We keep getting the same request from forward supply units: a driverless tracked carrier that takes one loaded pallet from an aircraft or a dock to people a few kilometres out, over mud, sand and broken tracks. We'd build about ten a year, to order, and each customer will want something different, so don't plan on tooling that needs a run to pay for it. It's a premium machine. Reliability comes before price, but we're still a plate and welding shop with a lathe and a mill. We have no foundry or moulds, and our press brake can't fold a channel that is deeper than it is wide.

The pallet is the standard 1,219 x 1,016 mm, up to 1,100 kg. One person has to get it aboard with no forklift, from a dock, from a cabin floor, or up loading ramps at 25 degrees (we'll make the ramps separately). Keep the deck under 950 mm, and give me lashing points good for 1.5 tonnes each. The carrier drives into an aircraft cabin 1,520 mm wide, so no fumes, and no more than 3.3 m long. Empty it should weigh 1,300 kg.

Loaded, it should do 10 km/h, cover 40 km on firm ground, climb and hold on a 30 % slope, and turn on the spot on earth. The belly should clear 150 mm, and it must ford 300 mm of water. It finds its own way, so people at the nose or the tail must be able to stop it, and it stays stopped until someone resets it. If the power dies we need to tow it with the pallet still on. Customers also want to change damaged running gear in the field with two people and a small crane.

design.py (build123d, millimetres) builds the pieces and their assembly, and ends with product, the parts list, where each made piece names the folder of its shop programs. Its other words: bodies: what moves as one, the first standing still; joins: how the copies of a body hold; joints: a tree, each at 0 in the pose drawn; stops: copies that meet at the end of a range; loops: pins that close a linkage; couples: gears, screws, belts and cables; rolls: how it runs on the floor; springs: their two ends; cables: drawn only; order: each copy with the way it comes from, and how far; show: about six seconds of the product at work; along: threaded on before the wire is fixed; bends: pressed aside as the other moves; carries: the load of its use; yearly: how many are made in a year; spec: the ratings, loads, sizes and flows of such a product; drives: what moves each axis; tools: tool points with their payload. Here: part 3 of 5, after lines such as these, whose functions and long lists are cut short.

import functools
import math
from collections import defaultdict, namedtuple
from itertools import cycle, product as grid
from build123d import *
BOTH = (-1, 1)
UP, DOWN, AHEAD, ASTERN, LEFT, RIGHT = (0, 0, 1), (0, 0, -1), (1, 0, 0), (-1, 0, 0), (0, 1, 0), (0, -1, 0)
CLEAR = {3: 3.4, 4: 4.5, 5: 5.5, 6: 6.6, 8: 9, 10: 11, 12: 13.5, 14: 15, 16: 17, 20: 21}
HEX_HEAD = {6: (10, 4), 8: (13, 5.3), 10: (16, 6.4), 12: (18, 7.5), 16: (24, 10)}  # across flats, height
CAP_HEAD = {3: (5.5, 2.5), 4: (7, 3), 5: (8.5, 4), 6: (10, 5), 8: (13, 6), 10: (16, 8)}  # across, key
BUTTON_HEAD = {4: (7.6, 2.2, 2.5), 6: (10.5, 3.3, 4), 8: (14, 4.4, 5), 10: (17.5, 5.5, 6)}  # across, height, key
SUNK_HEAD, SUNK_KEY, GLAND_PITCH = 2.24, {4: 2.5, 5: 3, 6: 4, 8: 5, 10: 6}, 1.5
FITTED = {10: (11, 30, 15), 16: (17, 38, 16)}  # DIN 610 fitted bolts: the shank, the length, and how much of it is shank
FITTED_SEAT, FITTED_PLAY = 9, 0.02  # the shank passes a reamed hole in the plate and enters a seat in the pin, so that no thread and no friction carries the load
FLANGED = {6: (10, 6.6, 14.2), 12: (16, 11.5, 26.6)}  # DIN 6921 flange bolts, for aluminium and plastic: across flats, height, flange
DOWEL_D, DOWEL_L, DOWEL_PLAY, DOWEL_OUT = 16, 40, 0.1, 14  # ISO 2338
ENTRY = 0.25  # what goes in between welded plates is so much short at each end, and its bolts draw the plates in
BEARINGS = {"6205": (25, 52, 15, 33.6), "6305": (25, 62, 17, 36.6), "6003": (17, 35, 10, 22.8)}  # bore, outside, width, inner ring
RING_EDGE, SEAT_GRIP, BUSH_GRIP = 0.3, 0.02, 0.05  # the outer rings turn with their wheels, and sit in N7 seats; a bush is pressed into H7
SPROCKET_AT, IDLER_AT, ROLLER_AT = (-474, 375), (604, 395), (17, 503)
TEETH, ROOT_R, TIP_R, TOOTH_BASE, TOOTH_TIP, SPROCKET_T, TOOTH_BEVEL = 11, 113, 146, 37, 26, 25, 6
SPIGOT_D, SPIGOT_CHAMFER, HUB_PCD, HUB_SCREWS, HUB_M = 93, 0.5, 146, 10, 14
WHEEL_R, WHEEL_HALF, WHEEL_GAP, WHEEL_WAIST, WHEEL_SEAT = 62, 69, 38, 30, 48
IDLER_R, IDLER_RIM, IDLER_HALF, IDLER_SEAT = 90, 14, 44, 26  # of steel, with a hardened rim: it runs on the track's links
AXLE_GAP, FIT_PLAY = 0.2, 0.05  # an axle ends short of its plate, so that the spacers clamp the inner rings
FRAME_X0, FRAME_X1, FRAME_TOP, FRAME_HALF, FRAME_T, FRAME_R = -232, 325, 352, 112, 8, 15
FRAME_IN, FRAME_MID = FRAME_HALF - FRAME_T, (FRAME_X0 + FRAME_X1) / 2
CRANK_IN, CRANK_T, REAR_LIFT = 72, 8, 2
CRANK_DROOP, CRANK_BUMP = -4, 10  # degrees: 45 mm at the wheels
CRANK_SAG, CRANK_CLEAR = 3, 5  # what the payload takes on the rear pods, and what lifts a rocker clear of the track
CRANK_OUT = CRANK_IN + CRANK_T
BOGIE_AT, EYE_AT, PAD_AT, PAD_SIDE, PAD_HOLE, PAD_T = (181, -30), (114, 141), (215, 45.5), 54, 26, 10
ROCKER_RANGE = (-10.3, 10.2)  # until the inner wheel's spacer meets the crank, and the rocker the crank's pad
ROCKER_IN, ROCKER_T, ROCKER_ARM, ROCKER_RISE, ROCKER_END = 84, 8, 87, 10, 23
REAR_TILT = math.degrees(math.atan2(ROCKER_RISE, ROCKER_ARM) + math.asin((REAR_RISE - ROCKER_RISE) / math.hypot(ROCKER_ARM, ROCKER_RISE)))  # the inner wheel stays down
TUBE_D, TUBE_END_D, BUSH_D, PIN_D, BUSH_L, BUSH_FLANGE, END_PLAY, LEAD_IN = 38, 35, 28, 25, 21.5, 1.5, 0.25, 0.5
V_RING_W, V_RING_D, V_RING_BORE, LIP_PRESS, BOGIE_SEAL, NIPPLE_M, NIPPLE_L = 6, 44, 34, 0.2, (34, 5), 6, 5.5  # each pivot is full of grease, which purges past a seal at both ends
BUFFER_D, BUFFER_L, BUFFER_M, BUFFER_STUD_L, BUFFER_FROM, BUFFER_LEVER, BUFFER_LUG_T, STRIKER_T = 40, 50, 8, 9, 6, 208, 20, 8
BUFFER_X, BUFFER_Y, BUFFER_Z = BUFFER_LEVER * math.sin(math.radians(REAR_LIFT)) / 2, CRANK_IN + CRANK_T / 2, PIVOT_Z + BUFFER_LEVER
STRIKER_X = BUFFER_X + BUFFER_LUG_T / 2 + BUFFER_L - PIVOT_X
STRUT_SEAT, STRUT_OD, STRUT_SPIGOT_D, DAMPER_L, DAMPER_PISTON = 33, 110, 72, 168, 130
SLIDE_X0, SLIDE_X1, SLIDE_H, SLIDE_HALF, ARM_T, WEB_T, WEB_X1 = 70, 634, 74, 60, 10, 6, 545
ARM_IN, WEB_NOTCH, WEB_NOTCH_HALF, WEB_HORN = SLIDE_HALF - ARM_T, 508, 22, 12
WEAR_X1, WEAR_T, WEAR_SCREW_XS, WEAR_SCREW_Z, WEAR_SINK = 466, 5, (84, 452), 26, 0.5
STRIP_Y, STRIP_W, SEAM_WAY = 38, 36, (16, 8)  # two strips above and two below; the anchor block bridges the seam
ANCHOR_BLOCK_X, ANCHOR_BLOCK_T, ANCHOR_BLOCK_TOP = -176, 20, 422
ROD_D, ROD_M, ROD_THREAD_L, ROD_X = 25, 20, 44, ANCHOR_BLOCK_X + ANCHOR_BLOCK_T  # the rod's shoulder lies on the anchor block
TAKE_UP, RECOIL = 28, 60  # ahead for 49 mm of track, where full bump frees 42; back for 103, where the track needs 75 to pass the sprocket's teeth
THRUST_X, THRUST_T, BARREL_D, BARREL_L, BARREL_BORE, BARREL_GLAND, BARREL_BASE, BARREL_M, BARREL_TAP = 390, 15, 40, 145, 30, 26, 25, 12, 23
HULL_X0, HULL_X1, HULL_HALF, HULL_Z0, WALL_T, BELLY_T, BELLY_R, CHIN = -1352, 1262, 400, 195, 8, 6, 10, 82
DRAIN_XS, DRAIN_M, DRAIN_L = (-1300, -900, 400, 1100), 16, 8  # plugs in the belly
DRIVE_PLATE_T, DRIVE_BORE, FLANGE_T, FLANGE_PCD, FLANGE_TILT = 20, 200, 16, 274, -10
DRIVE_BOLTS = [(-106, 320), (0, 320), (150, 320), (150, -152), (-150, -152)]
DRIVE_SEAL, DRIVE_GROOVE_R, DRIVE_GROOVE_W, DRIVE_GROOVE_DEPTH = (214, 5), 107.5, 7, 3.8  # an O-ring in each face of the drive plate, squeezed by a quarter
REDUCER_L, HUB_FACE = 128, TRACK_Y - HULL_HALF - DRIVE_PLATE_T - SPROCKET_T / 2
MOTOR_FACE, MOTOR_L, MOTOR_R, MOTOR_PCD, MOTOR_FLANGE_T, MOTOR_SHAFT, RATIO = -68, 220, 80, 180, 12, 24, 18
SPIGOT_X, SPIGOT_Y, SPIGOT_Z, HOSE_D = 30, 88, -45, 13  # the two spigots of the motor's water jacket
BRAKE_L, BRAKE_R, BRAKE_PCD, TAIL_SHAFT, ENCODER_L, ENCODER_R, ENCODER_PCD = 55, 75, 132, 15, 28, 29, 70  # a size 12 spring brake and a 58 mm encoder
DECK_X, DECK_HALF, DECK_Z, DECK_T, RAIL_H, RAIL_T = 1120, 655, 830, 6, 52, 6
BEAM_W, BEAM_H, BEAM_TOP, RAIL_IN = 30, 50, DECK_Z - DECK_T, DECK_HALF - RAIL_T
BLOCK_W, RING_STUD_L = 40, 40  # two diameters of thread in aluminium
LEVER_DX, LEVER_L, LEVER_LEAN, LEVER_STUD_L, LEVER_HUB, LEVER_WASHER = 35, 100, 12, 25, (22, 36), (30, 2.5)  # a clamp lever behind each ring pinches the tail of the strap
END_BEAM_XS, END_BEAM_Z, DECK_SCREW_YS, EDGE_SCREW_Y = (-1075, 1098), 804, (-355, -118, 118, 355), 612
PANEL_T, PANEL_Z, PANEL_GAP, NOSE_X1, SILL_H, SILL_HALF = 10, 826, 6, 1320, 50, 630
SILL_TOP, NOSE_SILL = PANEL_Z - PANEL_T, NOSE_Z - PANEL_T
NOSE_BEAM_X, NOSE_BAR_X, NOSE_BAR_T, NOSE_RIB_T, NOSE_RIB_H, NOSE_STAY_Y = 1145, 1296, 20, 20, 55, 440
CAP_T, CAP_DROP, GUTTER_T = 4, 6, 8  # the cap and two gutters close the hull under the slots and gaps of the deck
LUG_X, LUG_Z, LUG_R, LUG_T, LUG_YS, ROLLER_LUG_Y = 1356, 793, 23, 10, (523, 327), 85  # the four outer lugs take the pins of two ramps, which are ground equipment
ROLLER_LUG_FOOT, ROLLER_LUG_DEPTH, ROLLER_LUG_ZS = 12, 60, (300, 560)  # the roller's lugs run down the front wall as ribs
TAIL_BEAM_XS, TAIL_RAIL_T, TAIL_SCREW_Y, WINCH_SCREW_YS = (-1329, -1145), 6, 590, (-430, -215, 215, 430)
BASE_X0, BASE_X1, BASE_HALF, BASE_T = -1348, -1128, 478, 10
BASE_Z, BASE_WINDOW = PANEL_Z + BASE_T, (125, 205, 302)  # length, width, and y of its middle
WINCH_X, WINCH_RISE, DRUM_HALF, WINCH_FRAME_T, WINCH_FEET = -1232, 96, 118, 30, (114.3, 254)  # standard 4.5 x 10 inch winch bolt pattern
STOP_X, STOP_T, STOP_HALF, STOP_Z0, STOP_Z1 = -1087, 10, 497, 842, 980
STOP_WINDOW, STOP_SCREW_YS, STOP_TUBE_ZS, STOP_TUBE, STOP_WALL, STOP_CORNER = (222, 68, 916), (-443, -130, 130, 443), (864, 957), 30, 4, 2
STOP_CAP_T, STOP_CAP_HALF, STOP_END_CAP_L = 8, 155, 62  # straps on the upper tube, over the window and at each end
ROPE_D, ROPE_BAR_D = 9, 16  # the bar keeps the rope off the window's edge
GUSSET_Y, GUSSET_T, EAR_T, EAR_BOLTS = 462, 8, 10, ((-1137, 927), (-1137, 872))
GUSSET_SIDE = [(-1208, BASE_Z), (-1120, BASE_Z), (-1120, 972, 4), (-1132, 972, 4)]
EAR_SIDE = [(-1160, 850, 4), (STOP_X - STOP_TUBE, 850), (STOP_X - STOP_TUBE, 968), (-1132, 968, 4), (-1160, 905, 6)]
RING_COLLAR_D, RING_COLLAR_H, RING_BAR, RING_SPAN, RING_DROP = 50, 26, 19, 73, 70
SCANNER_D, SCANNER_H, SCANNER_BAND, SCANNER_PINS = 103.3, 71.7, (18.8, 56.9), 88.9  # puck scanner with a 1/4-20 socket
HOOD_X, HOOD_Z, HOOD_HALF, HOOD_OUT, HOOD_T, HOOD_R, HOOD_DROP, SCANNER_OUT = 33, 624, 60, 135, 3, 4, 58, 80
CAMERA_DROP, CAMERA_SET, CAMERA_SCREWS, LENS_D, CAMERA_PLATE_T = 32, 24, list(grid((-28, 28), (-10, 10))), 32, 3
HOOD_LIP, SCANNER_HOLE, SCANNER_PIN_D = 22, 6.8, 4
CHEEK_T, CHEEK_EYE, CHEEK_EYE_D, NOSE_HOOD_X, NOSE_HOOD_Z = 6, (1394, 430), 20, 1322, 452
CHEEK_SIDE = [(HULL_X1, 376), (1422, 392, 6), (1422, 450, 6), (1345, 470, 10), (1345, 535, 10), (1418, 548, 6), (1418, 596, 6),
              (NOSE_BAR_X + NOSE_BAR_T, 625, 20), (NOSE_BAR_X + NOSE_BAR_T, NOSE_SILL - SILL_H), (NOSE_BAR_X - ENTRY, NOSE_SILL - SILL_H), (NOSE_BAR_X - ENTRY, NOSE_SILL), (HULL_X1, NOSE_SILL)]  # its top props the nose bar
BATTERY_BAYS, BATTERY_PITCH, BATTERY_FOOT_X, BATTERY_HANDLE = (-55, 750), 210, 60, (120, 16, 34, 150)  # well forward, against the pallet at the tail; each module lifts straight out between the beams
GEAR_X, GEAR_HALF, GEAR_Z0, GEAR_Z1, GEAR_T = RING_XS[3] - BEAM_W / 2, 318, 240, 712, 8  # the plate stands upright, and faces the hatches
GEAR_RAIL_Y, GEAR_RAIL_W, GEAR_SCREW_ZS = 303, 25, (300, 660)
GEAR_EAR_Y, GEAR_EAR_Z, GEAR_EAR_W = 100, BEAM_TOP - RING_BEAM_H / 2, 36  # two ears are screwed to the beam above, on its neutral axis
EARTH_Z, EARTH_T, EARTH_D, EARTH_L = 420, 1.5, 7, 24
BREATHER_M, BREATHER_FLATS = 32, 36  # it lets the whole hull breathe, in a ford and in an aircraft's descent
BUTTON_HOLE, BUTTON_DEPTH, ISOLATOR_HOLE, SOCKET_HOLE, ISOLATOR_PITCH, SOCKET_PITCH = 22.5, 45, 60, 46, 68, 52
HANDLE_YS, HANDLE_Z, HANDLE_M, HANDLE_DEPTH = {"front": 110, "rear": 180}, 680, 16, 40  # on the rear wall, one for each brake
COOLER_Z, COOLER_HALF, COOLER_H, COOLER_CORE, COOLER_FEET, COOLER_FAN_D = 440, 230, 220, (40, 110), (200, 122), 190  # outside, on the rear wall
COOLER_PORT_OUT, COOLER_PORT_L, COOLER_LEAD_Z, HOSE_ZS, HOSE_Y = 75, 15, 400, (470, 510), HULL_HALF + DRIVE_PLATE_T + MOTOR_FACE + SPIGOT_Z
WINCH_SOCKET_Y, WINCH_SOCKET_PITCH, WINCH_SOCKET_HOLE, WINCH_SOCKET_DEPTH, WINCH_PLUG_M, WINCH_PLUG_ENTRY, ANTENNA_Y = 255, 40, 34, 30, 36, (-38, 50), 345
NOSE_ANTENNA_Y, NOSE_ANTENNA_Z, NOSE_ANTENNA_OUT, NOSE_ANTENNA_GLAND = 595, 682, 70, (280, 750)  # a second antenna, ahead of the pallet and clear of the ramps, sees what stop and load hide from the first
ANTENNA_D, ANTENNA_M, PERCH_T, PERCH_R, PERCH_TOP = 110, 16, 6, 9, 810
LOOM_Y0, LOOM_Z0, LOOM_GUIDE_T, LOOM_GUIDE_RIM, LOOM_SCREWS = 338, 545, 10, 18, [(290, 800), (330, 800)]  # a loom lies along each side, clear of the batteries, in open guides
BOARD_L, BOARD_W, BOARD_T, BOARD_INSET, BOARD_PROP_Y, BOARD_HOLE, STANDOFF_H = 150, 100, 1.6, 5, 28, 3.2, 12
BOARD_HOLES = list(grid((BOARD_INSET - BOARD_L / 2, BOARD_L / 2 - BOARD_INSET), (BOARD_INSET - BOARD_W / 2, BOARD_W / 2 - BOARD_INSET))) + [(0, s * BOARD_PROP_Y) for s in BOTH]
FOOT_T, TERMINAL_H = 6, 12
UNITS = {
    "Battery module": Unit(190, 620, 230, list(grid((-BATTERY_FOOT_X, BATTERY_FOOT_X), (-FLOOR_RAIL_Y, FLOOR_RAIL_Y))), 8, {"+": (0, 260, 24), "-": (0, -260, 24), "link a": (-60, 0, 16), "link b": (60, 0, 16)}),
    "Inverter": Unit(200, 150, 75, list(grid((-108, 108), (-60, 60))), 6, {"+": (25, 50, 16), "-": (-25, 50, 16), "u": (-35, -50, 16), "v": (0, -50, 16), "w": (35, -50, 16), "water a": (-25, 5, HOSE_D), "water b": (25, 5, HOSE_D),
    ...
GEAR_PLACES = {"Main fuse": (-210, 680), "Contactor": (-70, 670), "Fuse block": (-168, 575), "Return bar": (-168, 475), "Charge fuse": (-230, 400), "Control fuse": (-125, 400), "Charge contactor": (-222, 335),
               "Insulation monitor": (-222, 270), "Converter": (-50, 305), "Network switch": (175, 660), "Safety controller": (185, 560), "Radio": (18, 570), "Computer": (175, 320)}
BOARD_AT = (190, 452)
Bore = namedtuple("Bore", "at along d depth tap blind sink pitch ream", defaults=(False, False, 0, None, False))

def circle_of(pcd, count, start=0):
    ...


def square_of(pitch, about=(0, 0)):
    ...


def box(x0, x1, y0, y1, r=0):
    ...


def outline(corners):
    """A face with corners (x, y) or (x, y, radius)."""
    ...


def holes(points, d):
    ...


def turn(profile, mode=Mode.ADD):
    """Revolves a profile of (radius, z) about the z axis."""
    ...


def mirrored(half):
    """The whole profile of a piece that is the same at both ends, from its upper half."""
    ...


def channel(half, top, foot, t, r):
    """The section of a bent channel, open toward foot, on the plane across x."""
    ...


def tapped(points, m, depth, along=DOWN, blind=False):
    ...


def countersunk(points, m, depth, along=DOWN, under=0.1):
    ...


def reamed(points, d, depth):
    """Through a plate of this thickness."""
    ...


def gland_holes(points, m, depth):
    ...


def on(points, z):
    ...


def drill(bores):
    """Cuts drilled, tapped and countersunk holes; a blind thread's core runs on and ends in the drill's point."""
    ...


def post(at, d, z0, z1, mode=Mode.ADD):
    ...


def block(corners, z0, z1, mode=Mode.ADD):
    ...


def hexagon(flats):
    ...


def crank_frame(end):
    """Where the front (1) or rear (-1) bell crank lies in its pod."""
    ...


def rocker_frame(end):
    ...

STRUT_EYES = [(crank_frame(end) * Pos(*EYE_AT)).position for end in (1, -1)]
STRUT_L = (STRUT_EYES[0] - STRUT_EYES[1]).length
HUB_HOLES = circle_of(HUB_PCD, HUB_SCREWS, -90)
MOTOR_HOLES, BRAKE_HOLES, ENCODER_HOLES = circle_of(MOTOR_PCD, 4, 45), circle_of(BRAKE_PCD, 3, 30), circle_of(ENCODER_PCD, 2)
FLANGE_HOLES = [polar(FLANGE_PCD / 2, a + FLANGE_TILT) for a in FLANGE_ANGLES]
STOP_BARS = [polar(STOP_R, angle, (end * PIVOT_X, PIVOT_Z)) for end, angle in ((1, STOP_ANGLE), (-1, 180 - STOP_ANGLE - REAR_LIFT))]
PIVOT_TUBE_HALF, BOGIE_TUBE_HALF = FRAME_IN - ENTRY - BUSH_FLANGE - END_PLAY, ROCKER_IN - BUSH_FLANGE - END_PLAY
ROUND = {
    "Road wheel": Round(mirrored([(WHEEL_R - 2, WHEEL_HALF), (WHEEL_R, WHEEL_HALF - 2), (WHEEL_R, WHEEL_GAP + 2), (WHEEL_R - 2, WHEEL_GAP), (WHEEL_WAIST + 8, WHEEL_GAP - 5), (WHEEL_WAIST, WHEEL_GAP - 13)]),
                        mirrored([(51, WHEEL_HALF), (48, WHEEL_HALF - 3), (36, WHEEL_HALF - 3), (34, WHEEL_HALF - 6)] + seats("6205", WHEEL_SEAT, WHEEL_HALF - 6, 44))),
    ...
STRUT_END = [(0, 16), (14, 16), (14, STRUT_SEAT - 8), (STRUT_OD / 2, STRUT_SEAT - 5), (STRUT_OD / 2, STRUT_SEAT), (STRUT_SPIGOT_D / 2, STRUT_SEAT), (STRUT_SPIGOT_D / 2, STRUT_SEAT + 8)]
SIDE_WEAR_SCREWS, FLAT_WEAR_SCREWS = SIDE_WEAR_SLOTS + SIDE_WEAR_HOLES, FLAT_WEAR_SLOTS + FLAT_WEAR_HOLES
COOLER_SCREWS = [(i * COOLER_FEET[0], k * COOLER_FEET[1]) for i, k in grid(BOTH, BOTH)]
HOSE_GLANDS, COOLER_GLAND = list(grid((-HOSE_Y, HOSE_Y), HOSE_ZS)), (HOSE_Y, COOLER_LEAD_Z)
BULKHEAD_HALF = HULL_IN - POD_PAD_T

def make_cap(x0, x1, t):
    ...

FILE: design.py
def make_front_gutter():
    return make_cap(END_BEAM_XS[1] + BEAM_W / 2, NOSE_BEAM_X - BEAM_W / 2, GUTTER_T)


def make_rear_gutter():
    return make_cap(TAIL_BEAM_XS[1] + BEAM_W / 2, END_BEAM_XS[0] - BEAM_W / 2, GUTTER_T)


def make_nose_lug():
    with BuildPart() as part:
        with BuildSketch():
            add(outline([(NOSE_BAR_X + NOSE_BAR_T - LUG_X, -LUG_R), (LUG_R, -LUG_R, LUG_R), (LUG_R, LUG_R, LUG_R), (NOSE_BAR_X + NOSE_BAR_T - LUG_X, LUG_R)]))
            holes([(0, 0)], CLEAR[12])
        extrude(amount=LUG_T)
    return part.part


PERCH_L, PERCH_RISE = NOSE_ANTENNA_OUT + ANTENNA_D / 2, PERCH_TOP - NOSE_ANTENNA_Z + PERCH_T
PERCH_BORES = [Bore((0, PERCH_T, ANTENNA_D / 2), RIGHT, ANTENNA_M, PERCH_T, True, pitch=GLAND_PITCH)]


def make_antenna_perch():
    """An angle that hangs from the nose bar. Drawn from its tip, y up and z astern."""
    with BuildPart() as part:
        extrude(channel(PERCH_L, 0, PERCH_RISE, PERCH_T, PERCH_R), amount=ANTENNA_D / 2, both=True)
        split(bisect_by=Plane.XY)
        drill(PERCH_BORES)
    return part.part


ROLLER_LUG_BORES = reamed([(LUG_X, LUG_Z)], FITTED[16][0], LUG_T)


def make_roller_lug():
    (foot, knee), back = ROLLER_LUG_ZS, HULL_X1 + ROLLER_LUG_DEPTH
    tip, chin = LUG_X + LUG_R, LUG_Z - LUG_R * math.tan(math.radians(22.5))
    notch = [(NOSE_BAR_X + NOSE_BAR_T + ENTRY, LUG_Z + LUG_R), (NOSE_BAR_X + NOSE_BAR_T + ENTRY, NOSE_SILL - SILL_H), (NOSE_BAR_X - ENTRY, NOSE_SILL - SILL_H), (NOSE_BAR_X - ENTRY, NOSE_SILL)]
    with BuildPart() as part:
        block([(HULL_X1, foot), (HULL_X1 + ROLLER_LUG_FOOT, foot), (back, knee, 100), (back, chin - tip + back, 40), (tip, chin, LUG_R), (tip, LUG_Z + LUG_R, LUG_R), *notch, (HULL_X1, NOSE_SILL)], 0, LUG_T)
        drill(ROLLER_LUG_BORES)
    return part.part


TAIL_SCREWS, BASE_SCREWS = list(grid(TAIL_BEAM_XS, (-TAIL_SCREW_Y, TAIL_SCREW_Y))), list(grid(TAIL_BEAM_XS, WINCH_SCREW_YS))
WINCH_SOCKET_SCREWS = square_of(WINCH_SOCKET_PITCH, (WINCH_X, WINCH_SOCKET_Y))
TAIL_PANEL_BORES = countersunk(on(TAIL_SCREWS, PANEL_T), 8, PANEL_T) + tapped(on(WINCH_SOCKET_SCREWS, PANEL_T), 5, PANEL_T) + gland_holes([(WINCH_X, ANTENNA_Y)], ANTENNA_M, PANEL_T)


def make_tail_panel():
    with BuildPart() as part:
        with BuildSketch():
            add(outline(box(HULL_X0, -DECK_X - PANEL_GAP, -SILL_HALF - TAIL_RAIL_T, SILL_HALF + TAIL_RAIL_T, 3)))
            holes(BASE_SCREWS, CLEAR[10])
            holes([(WINCH_X, WINCH_SOCKET_Y)], WINCH_SOCKET_HOLE)
        extrude(amount=PANEL_T)
        drill(TAIL_PANEL_BORES)
    return part.part


# ---------------------------------------------------------------- winch and pallet stop

WINCH_BOLTS = list(grid((-WINCH_FEET[0] / 2, WINCH_FEET[0] / 2), (-WINCH_FEET[1] / 2, WINCH_FEET[1] / 2)))
WINCH_BASE_BORES = countersunk([(WINCH_X + x, y, 0) for x, y in WINCH_BOLTS], 10, BASE_T, UP) + countersunk(on(BASE_SCREWS, BASE_T), 10, BASE_T)


def make_winch_base():
    with BuildPart() as part:
        with BuildSketch():
            add(outline(box(BASE_X0, BASE_X1, -BASE_HALF, BASE_HALF, 6)))
            with Locations(*[(WINCH_X, s * BASE_WINDOW[2]) for s in BOTH]):
                RectangleRounded(*BASE_WINDOW[:2], 15, mode=Mode.SUBTRACT)
        extrude(amount=BASE_T)
        drill(WINCH_BASE_BORES)
    return part.part


def make_stop_gusset():
    with BuildPart() as part:
        with BuildSketch():
            add(outline(GUSSET_SIDE))
            holes(EAR_BOLTS, CLEAR[8])
        extrude(amount=GUSSET_T)
    return part.part


STOP_EAR_BORES = tapped(on(EAR_BOLTS, EAR_T), 8, EAR_T)
STOP_TUBE_HALF = GUSSET_Y + GUSSET_T
STOP_TUBE_BORES = tapped([(STOP_TUBE / 2, y, 0) for y in STOP_SCREW_YS], 4, STOP_WALL, ASTERN)
STOP_SCREWS = list(grid(STOP_SCREW_YS, STOP_TUBE_ZS))
STOP_PLATE_BORES = countersunk(on(STOP_SCREWS, STOP_T), 4, STOP_T)
STOP_POST_L = STOP_TUBE_ZS[1] - STOP_TUBE_ZS[0] - STOP_TUBE


def make_stop_ear():
    with BuildPart() as part:
        block(EAR_SIDE, 0, EAR_T)
        drill(STOP_EAR_BORES)
    return part.part


def square_tube(plane, half):
    with BuildSketch(plane) as section:
        RectangleRounded(STOP_TUBE, STOP_TUBE, STOP_CORNER)
        Rectangle(STOP_TUBE - 2 * STOP_WALL, STOP_TUBE - 2 * STOP_WALL, mode=Mode.SUBTRACT)
    extrude(section.sketch, amount=half, both=True)


def make_stop_tube():
    with BuildPart() as part:
        square_tube(Plane.XZ, STOP_TUBE_HALF)
        drill(STOP_TUBE_BORES)
    return part.part


def make_stop_post():
    with BuildPart() as part:
        square_tube(Plane.XY, STOP_POST_L / 2)
    return part.part


def make_stop_cap(length):
    with BuildPart() as part:
        block(box(-STOP_TUBE / 2, STOP_TUBE / 2, -length / 2, length / 2), 0, STOP_CAP_T)
    return part.part


def make_rope_bar():
    with BuildPart() as part:
        Cylinder(ROPE_BAR_D / 2, 2 * STOP_SCREW_YS[2] - STOP_TUBE)
    return part.part


def make_stop_plate():
    with BuildPart() as part:
        with BuildSketch():
            add(outline(box(-STOP_HALF, STOP_HALF, STOP_Z0, STOP_Z1, 4)))
            with Locations((0, STOP_WINDOW[2])):
                RectangleRounded(*STOP_WINDOW[:2], 6, mode=Mode.SUBTRACT)
        extrude(amount=STOP_T)
        drill(STOP_PLATE_BORES)
    return part.part


TIE_RODS, WINCH_MOTOR_Z, WINCH_BOX_HALF = [(s * 68, 78) for s in BOTH], (215, 345), 18


def make_winch_frame():
    """Drawn about the drum's axis, y up; +z is the motor's end."""
    with BuildPart() as part:
        cheek = [(-76, -WINCH_RISE), (76, -WINCH_RISE), (76, -50, 20), (88, 0, 60), (84, 90, 14), (45, 86, 30), (0, 98, 80), (-45, 86, 30), (-84, 90, 14), (-88, 0, 60), (-76, -50, 20)]
        near, far = DRUM_HALF + 1, DRUM_HALF + 1 + WINCH_FRAME_T
        block(cheek, near, far)
        block(cheek, -far, -near)
        post(TIE_RODS, 16, -near, near)
        turn([(0, far), (80, far), (80, far + 25, 5), (72, far + 28), (72, WINCH_MOTOR_Z[0], 14), (0, WINCH_MOTOR_Z[0])])  # gear case
        post(circle_of(154, 10), 8, far + 20, far + 33)  # the heads of its screws
        with Locations(Pos(0, 60, WINCH_MOTOR_Z[0] - 16) * Rot(-90, 0, 0)):  # the knob of the free-spool clutch
            for d, height in ((18, 36), (10, 46)):
                Cylinder(d / 2, height, align=(Align.CENTER, Align.CENTER, Align.MIN))
            with Locations((0, 0, 49)):
                Cylinder(13, 8)
        turn([(0, -far), (70, -far), (70, -far - 70, 14), (0, -far - 70)])  # brake case
        for s in BOTH:  # the tie rods' socket screws, each in its counterbore
            post(TIE_RODS, 19, *sorted((s * far, s * (far - 8))), Mode.SUBTRACT)
            post(TIE_RODS, 13, *sorted((s * far, s * (far - 8))))
            for at in TIE_RODS:
                block([(at[0] + x, at[1] + y) for x, y in hexagon(6)], *sorted((s * far, s * (far - 5))), Mode.SUBTRACT)
        post([(0, 0)], 50, -far + 6, far - 6, Mode.SUBTRACT)
        with Locations(*[Pos(x, -WINCH_RISE, z) * Rot(-90, 0, 0) for x, z in WINCH_BOLTS]):
            Cylinder(5, 25, align=(Align.CENTER, Align.CENTER, Align.MIN), mode=Mode.SUBTRACT)
    return part.part


def make_winch_motor():
    with BuildPart() as part:
        z0, z1 = WINCH_MOTOR_Z
        turn([(0, z0), (50, z0), (50, z1 - 30), (53, z1 - 30), (53, z1, 12), (0, z1)])
        for z in (z1 - 60, z1 - 45):  # cooling ribs
            post([(0, 0)], 108, z, z + 5)
        block(box(-WINCH_BOX_HALF, WINCH_BOX_HALF, -67, -40, 3), z0 + 12, z1 - 5)  # sealed terminal box, whose lead leaves astern
    return part.part


def make_winch_drum():
    with BuildPart() as part:
        stub = DRUM_HALF + WINCH_FRAME_T - 5.1
        turn(mirrored([(0, stub), (25 - FIT_PLAY, stub), (25 - FIT_PLAY, DRUM_HALF), (78, DRUM_HALF), (78, DRUM_HALF - 6), (32, DRUM_HALF - 6)]))
    return part.part


def make_winch_rope():
    with BuildPart() as part:
        turns = [p for z in range(6 - DRUM_HALF, DRUM_HALF - 6, 14) for p in ((61, z), (66, z + 4), (66, z + 10))]
        turn([(32, 6 - DRUM_HALF), *turns, (61, DRUM_HALF - 6), (32, DRUM_HALF - 6)])
    return part.part

# ---------------------------------------------------------------- swivel hoist ring, drawn from the rail's face outward

RING_PIN_Z = RING_COLLAR_H / 2 + 5


def make_ring_stud():
    with BuildPart() as part:
        top = RING_COLLAR_H + 3.2
        turn([(0, -RING_STUD_L), (7.4, -RING_STUD_L), (8, 0.6 - RING_STUD_L), (8, 0), (RING_COLLAR_D / 2, 0), (RING_COLLAR_D / 2, 3), (15, 3), (15, top), (21, top), (21, top + 3), (12, top + 3), (12, top + 19, 1.5), (0, top + 19)])
        block(hexagon(14), top + 10, top + 19, Mode.SUBTRACT)
    return part.part


def make_ring_collar():
    with BuildPart() as part:
        turn([(15 + FIT_PLAY, 3.1), (RING_COLLAR_D / 2, 3.1, 2), (RING_COLLAR_D / 2, RING_COLLAR_H + 3.1, 3), (15 + FIT_PLAY, RING_COLLAR_H + 3.1)])
        with Locations(*[Pos(s * 32, 0, RING_PIN_Z) * Rot(0, 90, 0) for s in BOTH]):
            Cylinder(5.5, 20)
    return part.part


def make_ring_bail():
    """Drawn about its pins, hanging toward -y."""
    with BuildPart() as part:
        half = RING_SPAN / 2
        with BuildLine() as path:
            Line((-half, 12), (-half, -RING_DROP))
            ThreePointArc((-half, -RING_DROP), (0, -RING_DROP - half), (half, -RING_DROP))
            Line((half, -RING_DROP), (half, 12))
        with BuildSketch(Plane((-half, 12, 0), z_dir=RIGHT)):
            Circle(RING_BAR / 2)
        sweep(path=path.line)
        fillet(part.edges().group_by(Axis.Y)[-1], 5)
        Cylinder(5.5 + FIT_PLAY, 84.4, rotation=(0, 90, 0), mode=Mode.SUBTRACT)
    return part.part


def make_clamp_lever():
    """Drawn from the face of its captive washer, the handle toward -y."""
    (d, height), (washer, t) = LEVER_HUB, LEVER_WASHER
    with BuildPart() as part:
        turn(shank(10, LEVER_STUD_L) + [(5, 0), (washer / 2, 0), (washer / 2, t), (d / 2 - 2, t), (d / 2 - 2, 12), (d / 2, 12), (d / 2, height, 3), (0, height)])
        with Locations(Pos(0, 0, height - 12) * Rot(75, 0, 0)):
            Cone(8, 5, LEVER_L, align=(Align.CENTER, Align.CENTER, Align.MIN))
            with Locations((0, 0, LEVER_L)):
                Sphere(7)
    return part.part


# ---------------------------------------------------------------- sensors: a hood is drawn from the wall, x outward and y up from its shelf

HOOD_BORES = [Bore((SCANNER_OUT, 0, 0), RIGHT, SCANNER_HOLE, HOOD_T)] + [Bore((SCANNER_OUT, 0, s * SCANNER_PINS / 2), RIGHT, SCANNER_PIN_D, HOOD_T) for s in BOTH]
CAMERA_X = HOOD_OUT - CAMERA_SET - CAMERA_PLATE_T


def make_sensor_hood():
    with BuildPart() as part:
        extrude(channel(HOOD_HALF, 0, -HOOD_DROP, HOOD_T, HOOD_R), amount=HOOD_OUT, dir=AHEAD)
        block([(HOOD_OUT, -HOOD_LIP), (HOOD_OUT - CAMERA_SET, -HOOD_DROP), (HOOD_OUT, -HOOD_DROP)], -HOOD_HALF, HOOD_HALF, Mode.SUBTRACT)
        drill(HOOD_BORES)
    return part.part


def make_camera_plate():
    with BuildPart() as part:
        with BuildSketch():
            half, top = HOOD_HALF - HOOD_T, CAMERA_DROP - HOOD_T
            add(outline([(-half, CAMERA_DROP - HOOD_DROP), (half, CAMERA_DROP - HOOD_DROP), (half, top, HOOD_R + 0.5), (-half, top, HOOD_R + 0.5)]))
            holes([(0, 0)], LENS_D + 1)
            holes(CAMERA_SCREWS, CLEAR[4])
        extrude(amount=CAMERA_PLATE_T)
    return part.part


def make_nose_cheek():
    with BuildPart() as part:
        with BuildSketch():
            add(outline(CHEEK_SIDE))
            holes([CHEEK_EYE], CHEEK_EYE_D)
        extrude(amount=CHEEK_T)
    return part.part


def make_scanner_body():
    with BuildPart() as part:
        r, (low, high) = SCANNER_D / 2, SCANNER_BAND
        turn([(0, 0), (r, 0, 1), (r, low), (r - 4, low), (r - 4, high), (r, high), (r, SCANNER_H, 4), (0, SCANNER_H)])
        post([(0, 0)], 6.35, 0, 8, Mode.SUBTRACT)
        post([(s * SCANNER_PINS / 2, 0) for s in BOTH], SCANNER_PIN_D - 0.1, -2.5, 0)  # two dowel pins, drawn as part of it
    return part.part


def make_scanner_window():
    with BuildPart() as part:
        turn(box(SCANNER_D / 2 - 4, SCANNER_D / 2 - 0.3, *SCANNER_BAND))
    return part.part


def make_camera():
    with BuildPart() as part:
        block(box(-35, 35, -17, 17, 3), -20, 0)
        turn([(0, 0), (LENS_D / 2, 0), (LENS_D / 2, 20, 1), (12, 20), (12, 18), (0, 19)])
        post(CAMERA_SCREWS, 4, -9, 0, Mode.SUBTRACT)
    return part.part


# ---------------------------------------------------------------- electrics

def make_unit(name):
    unit = UNITS[name]
    xs, ys = zip(*unit.feet)
    with BuildPart() as part:
        with BuildSketch():
            RectangleRounded(max(unit.length, 2 * max(xs) + 2 * unit.screw + 4), max(unit.width, 2 * max(ys) + 2 * unit.screw + 4), 5)
            holes(unit.feet, CLEAR[unit.screw])
        extrude(amount=FOOT_T)
        block(box(-unit.length / 2, unit.length / 2, -unit.width / 2, unit.width / 2, 6), FOOT_T, unit.height)
        if unit.fins:
            with Locations((0, 0, unit.height / 2 + 2)):
                with GridLocations(20, unit.width, round(unit.length / 20) - 2, 2):
                    Box(10, 16, unit.height - 20, mode=Mode.SUBTRACT)
        for x, y, d in unit.terminals.values():
            post([(x, y)], d, unit.height, unit.height + TERMINAL_H)
    return part.part


def make_battery_module():
    length, width, height, y = BATTERY_HANDLE
    with BuildPart() as part:
        add(make_unit("Battery module"))
        with Locations(*[(0, s * y, UNITS["Battery module"].height + height / 2) for s in BOTH]):
            Box(length, width, height)
            with Locations((0, 0, -4)):
                Box(length - 16, width, height - 8, mode=Mode.SUBTRACT)
    return part.part


GEAR_SCREWS = list(grid((-GEAR_RAIL_Y, GEAR_RAIL_Y), GEAR_SCREW_ZS)) + [(s * GEAR_EAR_Y, GEAR_EAR_Z) for s in BOTH]
GEAR_PLATE_BORES = tapped([(at[0] + x, at[1] + y, GEAR_T) for name, at in GEAR_PLACES.items() for x, y in UNITS[name].feet], 6, GEAR_T) + tapped([(BOARD_AT[0] + x, BOARD_AT[1] + y, GEAR_T) for x, y in BOARD_HOLES], 3, GEAR_T)


def make_gear_plate():
    with BuildPart() as part:
        with BuildSketch():
            add(outline(box(-GEAR_HALF, GEAR_HALF, GEAR_Z0, GEAR_Z1, 10)))
            with Locations(*[(s * GEAR_EAR_Y, GEAR_Z1) for s in BOTH]):
                SlotCenterToCenter(2 * (GEAR_EAR_Z - GEAR_Z1), GEAR_EAR_W, rotation=90)
            holes(GEAR_SCREWS, CLEAR[8])
        extrude(amount=GEAR_T)
        drill(GEAR_PLATE_BORES)
    return part.part


def make_loom_guide():
    """A hook, open toward the hull's side. It goes on when the loom is laid."""
    (near, z), (far, _) = LOOM_SCREWS
    stem, foot, tip, rim = LOOM_Y0 - LOOM_GUIDE_RIM, LOOM_Z0 - LOOM_GUIDE_RIM, BULKHEAD_HALF - 5, 14
    with BuildPart() as part:
        with BuildSketch():
            add(outline([(stem, foot, 8), (tip, foot, 3), (tip, LOOM_Z0, 3), (LOOM_Y0, LOOM_Z0, 4), (LOOM_Y0, z - 50, 20), (far + rim, z - rim, 8), (far + rim, z + rim, 8),
                         (near - rim, z + rim, 8), (near - rim, z - rim, 8), (stem, z - 70, 20)]))
            holes(LOOM_SCREWS, CLEAR[6])
        extrude(amount=LOOM_GUIDE_T)
    return part.part


def make_controller_board():
    with BuildPart() as part:
        with BuildSketch():
            Rectangle(BOARD_L, BOARD_W)
            holes(BOARD_HOLES, BOARD_HOLE)
        extrude(amount=BOARD_T)
    return part.part


def make_board_pillar():
    with BuildPart() as part:
        block(hexagon(5.5), 0, STANDOFF_H)
        post([(0, 0)], 3, -6, 0)
        post([(0, 0)], 3, STANDOFF_H - 8, STANDOFF_H, Mode.SUBTRACT)
    return part.part


def make_cooler():
    """Drawn from the wall outward. Air enters the gap behind the core; pump, tank, core and guarded fans are drawn as one"""
    back, front = COOLER_CORE
    fans = [(s * (COOLER_HALF / 2 - 10), 0) for s in BOTH]
    with BuildPart() as part:
        block(box(-COOLER_HALF, COOLER_HALF, -COOLER_H / 2, COOLER_H / 2, 8), back, front)
        for x, y in COOLER_SCREWS:
            block(box(x - 15, x + 15, *sorted((0.8 * y, 1.1 * y)), 3), 0, FOOT_T)
            block(box(x - 15, x + 15, *sorted((0.8 * y, 0.86 * y))), FOOT_T, back)
        post(COOLER_SCREWS, CLEAR[6], 0, FOOT_T, Mode.SUBTRACT)
        post(fans, COOLER_FAN_D, front, front + 20)
        for d in range(COOLER_FAN_D - 10, 50, -20):
            post(fans, d, front + 14, front + 20, Mode.SUBTRACT)
            post(fans, d - 12, front + 14, front + 20)
        with Locations(*[Pos(-math.copysign(COOLER_HALF, y), z - COOLER_Z, COOLER_PORT_OUT) * Rot(0, 90, 0) for y, z in HOSE_GLANDS + [COOLER_GLAND]]):
            Cylinder(HOSE_D / 2, 2 * COOLER_PORT_L)
        with Locations(Pos(COOLER_HALF / 2, COOLER_H / 2, COOLER_PORT_OUT) * Rot(90, 0, 0)):  # filler cap
            Cylinder(22, 30)
    return part.part


def make_earth_lug():
    with BuildPart() as part:
        block(box(-6, 14, -6, 6, 5), 0, EARTH_T)
        post([(0, 0)], 6.4, 0, EARTH_T, Mode.SUBTRACT)
        with Locations(Pos(EARTH_L - 7, 0, EARTH_D / 2 + 0.2) * Rot(0, 90, 0)):
            Cylinder(EARTH_D / 2, 14)
    return part.part


BUTTON_BODY = [(0, -WALL_T - BUTTON_DEPTH), (11, -WALL_T - BUTTON_DEPTH), (11, 0), (15, 0), (15, 12), (10, 12)]  # 22 mm (IEC 60947-5-1), from the wall's outer face


def make_stop_button():
    with BuildPart() as part:
        turn(BUTTON_BODY + [(10, 20), (20, 22), (20, 32, 5), (0, 35)])
    return part.part


def make_reset_button():
    with BuildPart() as part:
        turn(BUTTON_BODY + [(10, 15, 1), (0, 15)])
    return part.part


def make_release_handle():
    """It is pulled, and turned to lock; handle and barrel are drawn as one"""
    with BuildPart() as part:
        turn([(0, -WALL_T - HANDLE_DEPTH), (6, -WALL_T - HANDLE_DEPTH), (6, -WALL_T), (HANDLE_M / 2, -WALL_T), (HANDLE_M / 2, 0), (4, 0), (4, 36), (0, 36)])
        block(hexagon(22), 0, 6)
        block(box(-7, 7, -30, 30, 6), 34, 48)
    return part.part


def make_breather():
    with BuildPart() as part:
        block(hexagon(BREATHER_FLATS), 0, 6)
        turn(shank(BREATHER_M, WALL_T) + [(BREATHER_M / 2, 6), (17, 6), (17, 18, 3), (0, 18)])
    return part.part


def make_drain_plug():
    with BuildPart() as part:
        post([(0, 0)], DRAIN_M, -DRAIN_L, 0)
        block(hexagon(8), -5, 0, Mode.SUBTRACT)
    return part.part


def make_button_nut():
    with BuildPart() as part:
        turn(box(11, 15, 0, 7))
    return part.part


def make_isolator():
    with BuildPart() as part:
        with BuildSketch():
            RectangleRounded(84, 84, 8)
            holes(square_of(ISOLATOR_PITCH), CLEAR[5])
        extrude(amount=FOOT_T)
        post([(0, 0)], 58, -50, 22)
        block(box(-28, 28, -8, 8, 5), 22, 44)
        post([(-14, 0), (14, 0)], 20, -50 - TERMINAL_H, -50)
    return part.part


def make_charge_socket():
    with BuildPart() as part:
        with BuildSketch():
            RectangleRounded(66, 66, 6)
            holes(square_of(SOCKET_PITCH), CLEAR[5])
        extrude(amount=FOOT_T)
        turn([(0, -40), (22, -40), (22, FOOT_T), (26, FOOT_T), (26, 34, 3), (0, 34)])
    return part.part


def make_winch_socket():
    with BuildPart() as part:
        with BuildSketch():
            RectangleRounded(WINCH_SOCKET_PITCH + 12, WINCH_SOCKET_PITCH + 12, 6)
            holes(square_of(WINCH_SOCKET_PITCH), CLEAR[5])
        extrude(amount=FOOT_T)
        post([(0, 0)], WINCH_SOCKET_HOLE - 1, -WINCH_SOCKET_DEPTH, 0)
        post([(0, 0)], WINCH_PLUG_M, FOOT_T, 26)
    return part.part


def make_winch_plug():
    x, z = WINCH_PLUG_ENTRY
    with BuildPart() as part:
        turn([(WINCH_PLUG_M / 2, 12), (22, 12), (22, 32, 2), (18, 32), (18, z + 18, 8), (0, z + 18), (0, 26), (WINCH_PLUG_M / 2, 26)])
        with Locations(Pos(x / 2, 0, z) * Rot(0, 90, 0)):
            Cylinder(12, -x)
    return part.part


def make_antenna():
    with BuildPart() as part:
        turn([(4, -PANEL_T), (ANTENNA_M / 2, -PANEL_T), (ANTENNA_M / 2, 0), (ANTENNA_D / 2, 0), (ANTENNA_D / 2, 22, 6), (40, 48, 20), (0, 50), (0, 5), (4, 5)])
    return part.part


# ---------------------------------------------------------------- standard parts

def shank(d, length):
    return [(0, -length), (d / 2, -length)]


def hex_prism(flats, height):
    corner = flats / 2 / math.cos(math.radians(30))
    cut = 0.8 * (corner - flats / 2)
    block(hexagon(flats), 0, height)
    turn([(0, 0), (corner + 0.1, 0), (corner + 0.1, height - cut), (flats / 2 + 0.1, height), (0, height)], Mode.INTERSECT)


def make_hex_bolt(d, length):
    with BuildPart() as part:
        hex_prism(*HEX_HEAD[d])
        turn(shank(d, length) + [(d / 2, 0), (0, 0)])
    return part.part


def make_flange_bolt(d, length):
    flats, height, flange = FLANGED[d]
    with BuildPart() as part:
        hex_prism(flats, height)
        turn(shank(d, length) + [(d / 2, 0), (flange / 2, 0), (flange / 2, 0.15 * d), (0, 0.45 * d)])
    return part.part


def make_fitted_bolt(d):
    across, length, plain = FITTED[d]
    with BuildPart() as part:
        hex_prism(*HEX_HEAD[d])
        turn(shank(d, length) + [(d / 2, -plain), ((across - FITTED_PLAY) / 2, 1 - plain), ((across - FITTED_PLAY) / 2, 0), (0, 0)])
    return part.part


def make_dowel():
    with BuildPart() as part:
        lead = DOWEL_D / 10
        turn([(0, 0), (DOWEL_D / 2 - lead, 0), (DOWEL_D / 2, lead), (DOWEL_D / 2, DOWEL_L - lead), (DOWEL_D / 2 - lead, DOWEL_L), (0, DOWEL_L)])
    return part.part


def make_cap_screw(d, length, head=None):
    across, key = head or CAP_HEAD[d]
    with BuildPart() as part:
        turn(shank(d, length) + [(d / 2, 0), (across / 2, 0), (across / 2, 0.9 * d), (across / 2 - 0.09 * d, d), (0, d)])
        block(hexagon(key), 0.45 * d, d, Mode.SUBTRACT)
    return part.part


def make_button_screw(d, length):
    across, height, key = BUTTON_HEAD[d]
    with BuildPart() as part:
        turn(shank(d, length) + [(d / 2, 0), (across / 2, 0), (across / 2, 0.15 * height), (0.4 * across, 0.6 * height), (0.6 * key, height), (0, height)])
        block(hexagon(key), 0.4 * height, height, Mode.SUBTRACT)
    return part.part


def make_sunk_screw(d, length):
    r = SUNK_HEAD * d / 2
    with BuildPart() as part:
        turn(shank(d, length) + [(d / 2, d / 2 - r), (r, 0), (0, 0)])
        block(hexagon(SUNK_KEY[d]), -0.44 * d, 0, Mode.SUBTRACT)
    return part.part


def make_hub_screw():
    with BuildPart() as part:
        turn(shank(HUB_M, 45) + [(HUB_M / 2, 0), (14.5, 0), (14.5, 2), (10.5, 4), (10.5, 13), (9.5, 14), (0, 14)])
        block(hexagon(12), 6, 14, Mode.SUBTRACT)
    return part.part


def make_nut(d, flats, height):
    with BuildPart() as part:
        hex_prism(flats, height)
        post([(0, 0)], d, 0, height, Mode.SUBTRACT)
    return part.part


def make_o_ring(bore, cord):
    with BuildPart() as part:
        Torus((bore + cord) / 2, cord / 2)
    return part.part


def make_grease_nipple():
    with BuildPart() as part:
        block(hexagon(7), 0, 3)
        turn(shank(NIPPLE_M, NIPPLE_L) + [(NIPPLE_M / 2, 3), (2.4, 4), (2.4, 6), (3.25, 8), (2, 10.5), (0, 10.5)])
    return part.part


def make_inner_ring(bearing):
    bore, _, width, inner = BEARINGS[bearing]
    with BuildPart() as part:
        turn([(bore / 2, RING_EDGE), (bore / 2 + RING_EDGE, 0), (inner / 2, 0), (inner / 2, width), (bore / 2, width)])
    return part.part


def make_outer_ring(bearing):
    _, outside, width, inner = BEARINGS[bearing]
    with BuildPart() as part:
        turn([(inner / 2 + FIT_PLAY, 0), (outside / 2 - RING_EDGE, 0), (outside / 2, RING_EDGE), (outside / 2, width), (inner / 2 + FIT_PLAY, width)])
    return part.part


def make_bush():
    """From the face that the flange lies on."""
    with BuildPart() as part:
        r = (BUSH_D + BUSH_GRIP) / 2
        turn([(PIN_D / 2, BUSH_FLANGE), (TUBE_END_D / 2, BUSH_FLANGE), (TUBE_END_D / 2, 0), (r, 0), (r, BUSH_FLANGE + 0.6 - BUSH_L), (r - 0.3, BUSH_FLANGE - BUSH_L), (PIN_D / 2, BUSH_FLANGE - BUSH_L)])
    return part.part


def make_gland(m, flats, height, cable):
    with BuildPart() as part:
        block(hexagon(flats), 0, 3.5)
        turn([(0, -8), (m / 2, -8), (m / 2, 5.5), (0.55 * flats, 5.5), (0.55 * flats, height - 5), (m / 2, height), (0, height)])
        post([(0, 0)], cable, -8, height, Mode.SUBTRACT)
    return part.part


# ---------------------------------------------------------------- where each copy goes, what holds it, and the order of assembly

PLACES, WHERE, BODIES = defaultdict(list), {}, defaultdict(list, hull=[])
JOINS, JOINTS, STOPS, LOOPS, COUPLES, SPRINGS, BENDS, DRIVES, TYRES, CABLES = ([] for _ in range(10))
SIDE_VIEW, END_VIEW, FLIP = Location(Plane.XZ), Location(Plane.YZ), Rot(180, 0, 0)
SIDES = {"right": -1, "left": 1}


def fit(name, at, body="hull"):
    """Places the next copy of a piece, and gives its name."""
    PLACES[name].append(at)
    copy = f"{name}-{len(PLACES[name])}"
    WHERE[copy] = at
    BODIES[body].append(copy)
    return copy


def spot(at, point=(0, 0, 0)):
    return [round(v, 3) + 0.0 for v in (at * Pos(*point)).position]


def way(at, direction=UP):
    return [round(v, 5) + 0.0 for v in (at * Pos(*direction)).position - at.position]


def facing(point, direction):
    return Location(Plane(point, z_dir=direction))


def both_ends(at, half):
    return [at * Pos(0, 0, half), at * FLIP * Pos(0, 0, half)]


def on_side(side, half, thickness):
    """For a plate drawn in the side view, with its inner face at this distance from the middle."""
    return Pos(0, side * (half + thickness / 2) + thickness / 2, 0) * SIDE_VIEW


def join(kind, piece, *others):
    JOINS.extend([piece, other, kind] for other in others)


def put(copies, direction, travel):
    return {"put": [copies] if isinstance(copies, str) else list(copies), "from": list(direction), "travel": travel}


def lower(copies, *aside):
    """Lowered between two deck beams, then moved home."""
    return {"put": [copies] if isinstance(copies, str) else copies, "path": [*map(list, aside), [0, 0, 330]]}


def drive_in(copies, travel):
    """Steps for screws and rings, each along its own axis."""
    ways = defaultdict(list)
    for copy in copies:
        ways[tuple(way(WHERE[copy]))].append(copy)
    return [put(some, direction, travel) for direction, some in ways.items()]


def group(name, steps, direction, travel):
    return [{"group": name, "steps": steps}, put("@" + name, direction, travel)]


def hinge(name, parent, at, axis=LEFT, **more):
    JOINTS.append({"name": name, "type": "hinge", "on": parent, "moves": name, "at": spot(at), "axis": list(axis), **more})


def lay_wheel(name, parent, at, kind, bearing, seat):
    """A wheel on two sealed ball bearings, with its axle and spacers."""
    wheel, family = fit(kind, at, name), {"Road wheel": "Wheel", "Idler": "Idler", "Top roller": "Roller"}[kind]
    axle, width = fit(f"{family} axle", at, parent), BEARINGS[bearing][2]
    steps = [{"put": [wheel]}]
    for k, end in enumerate(both_ends(at, seat)):
        outer, inner = fit(f"Bearing {bearing} outer ring", end, name), fit(f"Bearing {bearing} inner ring", end, parent)
        join("press", outer, wheel)  # with retaining compound
        steps += [put(axle, way(end), 180)] * k + [put([outer, inner], way(end), 60)]
    spacers = [fit(f"{family} spacer", end, parent) for end in both_ends(at, seat + width + ROUND[f"{family} spacer"].outside[0][1])]
    hinge(name, parent, at)
    return wheel, spacers, steps + drive_in(spacers, 40)


def lay_bogie(pod, end, view, frame_pins):
    """A bell crank with its rocker and two road wheels, and the buffers that it meets."""
    which = f"{pod} {'leading' if end > 0 else 'trailing'}"
    crank, rocker, up = f"{which} crank", f"{which} rocker", (0, -end, 0)
    at, swing = view * crank_frame(end), view * rocker_frame(end)
    across, back = way(at), way(at, DOWN)
    travel, rocking = [CRANK_DROOP, CRANK_BUMP], [round(limit - (REAR_TILT - REAR_LIFT) * (end < 0), 1) for limit in ROCKER_RANGE]
    other = f"{pod} {'trailing' if end > 0 else 'leading'} crank"
    hinge(crank, "hull", at, up, range=travel, after={other: CRANK_SAG}, holds_by="load")  # empty or laden, the strut holds both cranks between their stops
    hinge(rocker, crank, swing, up, range=rocking, after={crank: CRANK_CLEAR, other: CRANK_CLEAR}, holds_by="load")
    tubes = [fit("Pivot tube", at, crank), fit("Bogie tube", at * Pos(*BOGIE_AT), crank)]
    plates = [fit("Crank plate", at * Pos(0, 0, z), crank) for z in (CRANK_IN, -CRANK_OUT)]
    pads = [fit("Crank pad", at * Pos(*PAD_AT, z) * Rot(0, 0, 45), crank) for z in (CRANK_OUT, -CRANK_OUT - PAD_T)]
    strikers = [fit("Striker", at * Rot(0, 0, -BUFFER_FROM) * Pos(STRIKER_X, BUFFER_LEVER, s * BUFFER_Y) * Rot(0, 90, 0), crank) for s in (1, -1)]
    for plate, pad, striker in zip(plates, pads, strikers):
        join("weld", plate, pad, striker, *tubes)  # the tubes on the inside, where no seal runs
    bushes = [fit("Flanged bush", face, crank) for seat, half in ((at, PIVOT_TUBE_HALF), (at * Pos(*BOGIE_AT), BOGIE_TUBE_HALF)) for face in both_ends(seat, half)]
    seals = [fit("V-ring", face, crank) for face in both_ends(at, FRAME_IN)] + [fit("Bogie seal", face, crank) for face in both_ends(at * Pos(*BOGIE_AT), (CRANK_OUT + ROCKER_IN) / 2)]
    for k, (bush, seal) in enumerate(zip(bushes, seals)):
        join("press", tubes[k // 2], bush, seal)
    nipples = [fit("Grease nipple", WHERE[tube] * Pos(0, TUBE_D / 2) * Rot(-90, 0, 0), crank) for tube in tubes]
    buffers = [fit("Buffer", view * Pos(BUFFER_X + end * BUFFER_LUG_T / 2, BUFFER_Z, end * s * BUFFER_Y) * Rot(0, end * 90, 0)) for s in (1, -1)]
    BENDS.extend(map(list, zip(buffers, strikers)))
    pivot, bogie_pin = fit("Pivot pin", at), fit("Bogie pin", swing, rocker)
    bar = fit("Stop bar", view * Pos(*STOP_BARS[end < 0]))
    frame_pins += [fit("Fitted bolt M16", face) for face in both_ends(at, FRAME_HALF)] + [fit("Fitted bolt M10", face) for face in both_ends(WHERE[bar], FRAME_HALF)]
    steps = [{"put": [plates[1]]}, put(tubes, across, 30), put(plates[0], across, 30), put(pads[0], across, 20), put(pads[1], back, 20), put(strikers, way(WHERE[strikers[0]], DOWN), 20)]
    steps += [*drive_in(bushes, 30), *drive_in(seals, 30), *drive_in(nipples, 20), put([pivot, bogie_pin, bar], across, 200)]
    cheeks = [fit("Rocker", face, rocker) for face in both_ends(swing, ROCKER_IN)[:1] + [swing * Rot(0, 180, 0) * Pos(0, 0, ROCKER_IN)]]
    bolts = [fit("Fitted bolt M16", face, rocker) for face in both_ends(swing, ROCKER_IN + ROCKER_T)]
    wheels = []
    for arm, label in ((-1, "inner"), (1, "outer")):
        axle_at = swing * Pos(arm * ROCKER_ARM, ROCKER_RISE)
        wheel, spacers, built = lay_wheel(f"{which} {label} wheel", rocker, axle_at, "Road wheel", "6205", WHEEL_SEAT)
        steps += group(f"{which} {label} wheel", built, way(at, (arm * 0.6, -0.8, 0)), 150)
        bolts += [fit("Fitted bolt M16", face, rocker) for face in both_ends(axle_at, ROCKER_IN + ROCKER_T)]
        wheels.append((f"{which} {label} wheel", wheel))
        STOPS.append({"joint": rocker, "at": rocking[arm > 0], "between": [cheeks[0], pads[0]] if arm > 0 else [spacers[0], plates[0]]})
    STOPS.extend({"joint": crank, "at": limit, "between": [plates[0], bar]} for limit in travel)
    return wheels, {"put": buffers, "path": [[15 * end, 0, 0], [0, 0, -260]]}, steps + drive_in(cheeks, 20) + drive_in(bolts, 45)


def lay_strut(pod, view, coil):
    """The coil-over between the two cranks: it springs them, and lets one rise as the other falls. It goes in at its full length, the cranks at full droop."""
    front, rear = (view * Pos(*eye) for eye in STRUT_EYES)
    along = (rear.position - front.position).normalized()
    at = Location(Plane(front.position, x_dir=Vector(LEFT).cross(along), z_dir=along))
    body, rod = f"{pod} strut", f"{pod} strut rod"
    damper = [fit("Damper body", at, body), fit("Damper rod", at * Pos(0, 0, STRUT_L) * FLIP, rod)]
    spring, rubber = fit(coil, at * Pos(0, 0, STRUT_SEAT)), fit("Bump rubber", WHERE[damper[1]] * Pos(0, 0, STRUT_END[-1][1]), rod)
    join("press", rubber, damper[1])
    SPRINGS.append({"copy": spring, "from": [body, spot(at, (0, 0, STRUT_SEAT))], "to": [rod, spot(at, (0, 0, STRUT_L - STRUT_SEAT))]})
    steps, bolts = [{"put": [spring]}, put(damper[0], way(at, DOWN), 190), put([damper[1], rubber], way(at), 185)], []
    for eye, crank in ((front, f"{pod} leading crank"), (rear, f"{pod} trailing crank")):
        sleeves = [fit("Eye sleeve", face, crank) for face in both_ends(eye, CRANK_IN - ENTRY - ROUND["Eye sleeve"].outside[0][1])]
        steps += [put(fit("Eye pin", eye, crank), LEFT, 100), *drive_in(sleeves, 70)]
        bolts += [fit("Fitted bolt M10", face, crank) for face in both_ends(eye, CRANK_OUT)]
    hinge(body, f"{pod} leading crank", front)
    JOINTS.append({"name": rod, "type": "slide", "on": body, "moves": rod, "at": spot(rear), "axis": way(at)})
    LOOPS.append({"between": [rod, f"{pod} trailing crank"], "at": spot(rear), "axis": list(LEFT)})
    return group(body, steps, UP, 120) + drive_in(bolts, 35)


def lay_slide(pod, side, view):
    """The idler's fork, on wear pads, with the cylinder that tensions the track."""
    slide, at = f"{pod} tension", view * Pos(0, IDLER_AT[1])
    lying, along = at * Rot(-90, 0, 0), at * Rot(0, 90, 0)
    arms = [fit("Slide arm", at * Pos(0, 0, z), slide) for z in (ARM_IN, -SLIDE_HALF)]
    webs = [fit("Slide web", face, slide) for face in both_ends(lying, SLIDE_H / 2 - WEB_T)]
    thrust = fit("Thrust plate", along * Pos(0, 0, THRUST_X), slide)
    for arm in arms:
        join("weld", arm, *webs, thrust)
    pads = [fit("Side wear pad", face, slide) for face in both_ends(at, SLIDE_HALF)] + [fit("Flat wear pad", face * Pos(0, s * STRIP_Y), slide) for face in both_ends(lying, SLIDE_H / 2) for s in BOTH]
    screws = [fit("Sunk screw M5x10", WHERE[pad] * Pos(*p, WEAR_T - WEAR_SINK), slide) for pad, points in zip(pads, [SIDE_WEAR_SCREWS] * 2 + [FLAT_WEAR_SCREWS] * 4) for p in points]
    rod, barrel = fit("Tension rod", along * Pos(0, 0, ROD_X)), fit("Tension barrel", along * Pos(0, 0, THRUST_X), slide)
    bolt, nut = fit("Hex bolt M12x35", along * Pos(0, 0, THRUST_X + THRUST_T), slide), fit("Nut M20", along * Pos(0, 0, ANCHOR_BLOCK_X) * FLIP)
    elbow = fit("Hose elbow", Location(Plane(spot(along, (0, 0, ROD_X - ROD_THREAD_L)), x_dir=(0, -side, 0), z_dir=ASTERN)))
    idler_at = view * Pos(*IDLER_AT)
    JOINTS.append({"name": slide, "type": "slide", "on": "hull", "moves": slide, "at": spot(idler_at), "axis": list(AHEAD), "range": [-RECOIL, TAKE_UP], "holds_by": "load"})  # the oil holds it against the track
    STOPS.extend({"joint": slide, "at": limit, "between": [barrel, rod]} for limit in (-RECOIL, TAKE_UP))
    idler, _, built = lay_wheel(f"{pod} idler", slide, idler_at, "Idler", "6305", IDLER_SEAT)
    bolts = [fit("Fitted bolt M16", face, slide) for face in both_ends(idler_at, SLIDE_HALF)]
    steps = [{"put": [arms[0]]}, put(thrust, LEFT, 20), put(arms[1], LEFT, 20), *drive_in(webs, 20), *drive_in(pads, 20), *drive_in(screws, 20)]
    steps += [put([rod, barrel], ASTERN, 340), put(bolt, AHEAD, 280), *group(f"{pod} idler", built, AHEAD, 140), *drive_in(bolts, 45)]
    return idler, group(slide, steps, AHEAD, 580) + [put(nut, ASTERN, 55), put(elbow, ASTERN, 40)]

def lay_drive(pod, side, x):
    """Planetary wheel drive, motor, brake and encoder: they go in as one, through the drive plate."""
    axis = Pos(x + SPROCKET_AT[0], 0, SPROCKET_AT[1])
    at = axis * Location(Plane((0, side * (HULL_HALF + DRIVE_PLATE_T), 0), x_dir=(-side, 0, 0), z_dir=(0, side, 0)))
    out, inward, sprocket, rotor = way(at), way(at, DOWN), f"{pod} sprocket", f"{pod} rotor"
    plate = fit("Drive plate", axis * on_side(side, HULL_HALF, DRIVE_PLATE_T))
    plate_bolts = [fit("Flange bolt M12x45", at * Pos(-side * bx, bz)) for bx, bz in DRIVE_BOLTS]
    seals = [fit("Drive seal", face) for face in both_ends(at * Pos(0, 0, -DRIVE_PLATE_T / 2), (DRIVE_PLATE_T - DRIVE_GROOVE_DEPTH) / 2)]
    join("press", plate, *seals)
    housing_at, motor = at * Rot(0, 0, -2 * FLANGE_TILT * (side > 0)), at * Pos(0, 0, MOTOR_FACE)
    housing, hub, sun = fit("Reducer housing", housing_at), fit("Reducer hub", at, sprocket), fit("Reducer sun", at, rotor)
    stator, shaft = fit("Motor stator", motor), fit("Motor rotor", motor, rotor)
    motor_screws = [fit("Cap screw M8x30", motor * Pos(*p, -MOTOR_FLANGE_T) * FLIP) for p in MOTOR_HOLES]
    brake = motor * Pos(0, 0, -MOTOR_L) * Rot(0, 180, 0)
    encoder = brake * Pos(0, 0, BRAKE_L)
    brake_parts, encoder_parts = [fit("Brake body", brake), fit("Brake disc", brake, rotor)], [fit("Encoder body", encoder), fit("Encoder disc", encoder, rotor)]
    brake_screws, encoder_screws = [fit("Cap screw M6x65", brake * Pos(*p, BRAKE_L)) for p in BRAKE_HOLES], [fit("Cap screw M4x10", encoder * Pos(*p, 3)) for p in ENCODER_HOLES]
    flange_bolts = [fit("Hex bolt M12x60", housing_at * Pos(*p, FLANGE_T)) for p in FLANGE_HOLES]  # they pass the plate, and squeeze both O-rings
    wheel = fit("Sprocket", at * Pos(0, 0, HUB_FACE), sprocket)
    hub_screws = [fit("Hub screw", at * Pos(*p, HUB_FACE + SPROCKET_T), sprocket) for p in HUB_HOLES]
    hinge(sprocket, "hull", WHERE[wheel])
    hinge(rotor, "hull", motor)
    COUPLES.append({"follows": rotor, "drive": sprocket, "ratio": RATIO, "between": [sun, hub], "unit": True})
    DRIVES.append({"joint": sprocket, "by": [stator, shaft], "rated": 450, "peak": 720, "speed": 1520, "brake": True})  # rated torque up to 610 degrees a second, and 5 kW from there on
    unit = [{"put": [housing, hub, sun]}, put([stator, shaft], inward, 70), put(motor_screws, inward, 240), put(brake_parts, inward, 80), put(brake_screws, inward, 75), put(encoder_parts, inward, 35), put(encoder_screws, inward, 40)]
    steps = group(f"{pod} drive plate", [{"put": [plate]}, *drive_in(seals, 20)], out, 20)
    steps += [put(plate_bolts, out, 60), *group(f"{pod} drive", unit, out, 400), put(flange_bolts, out, 70), put(wheel, out, 40), put(hub_screws, out, 55)]
    return wheel, (stator, brake_parts[0], encoder_parts[0]), steps
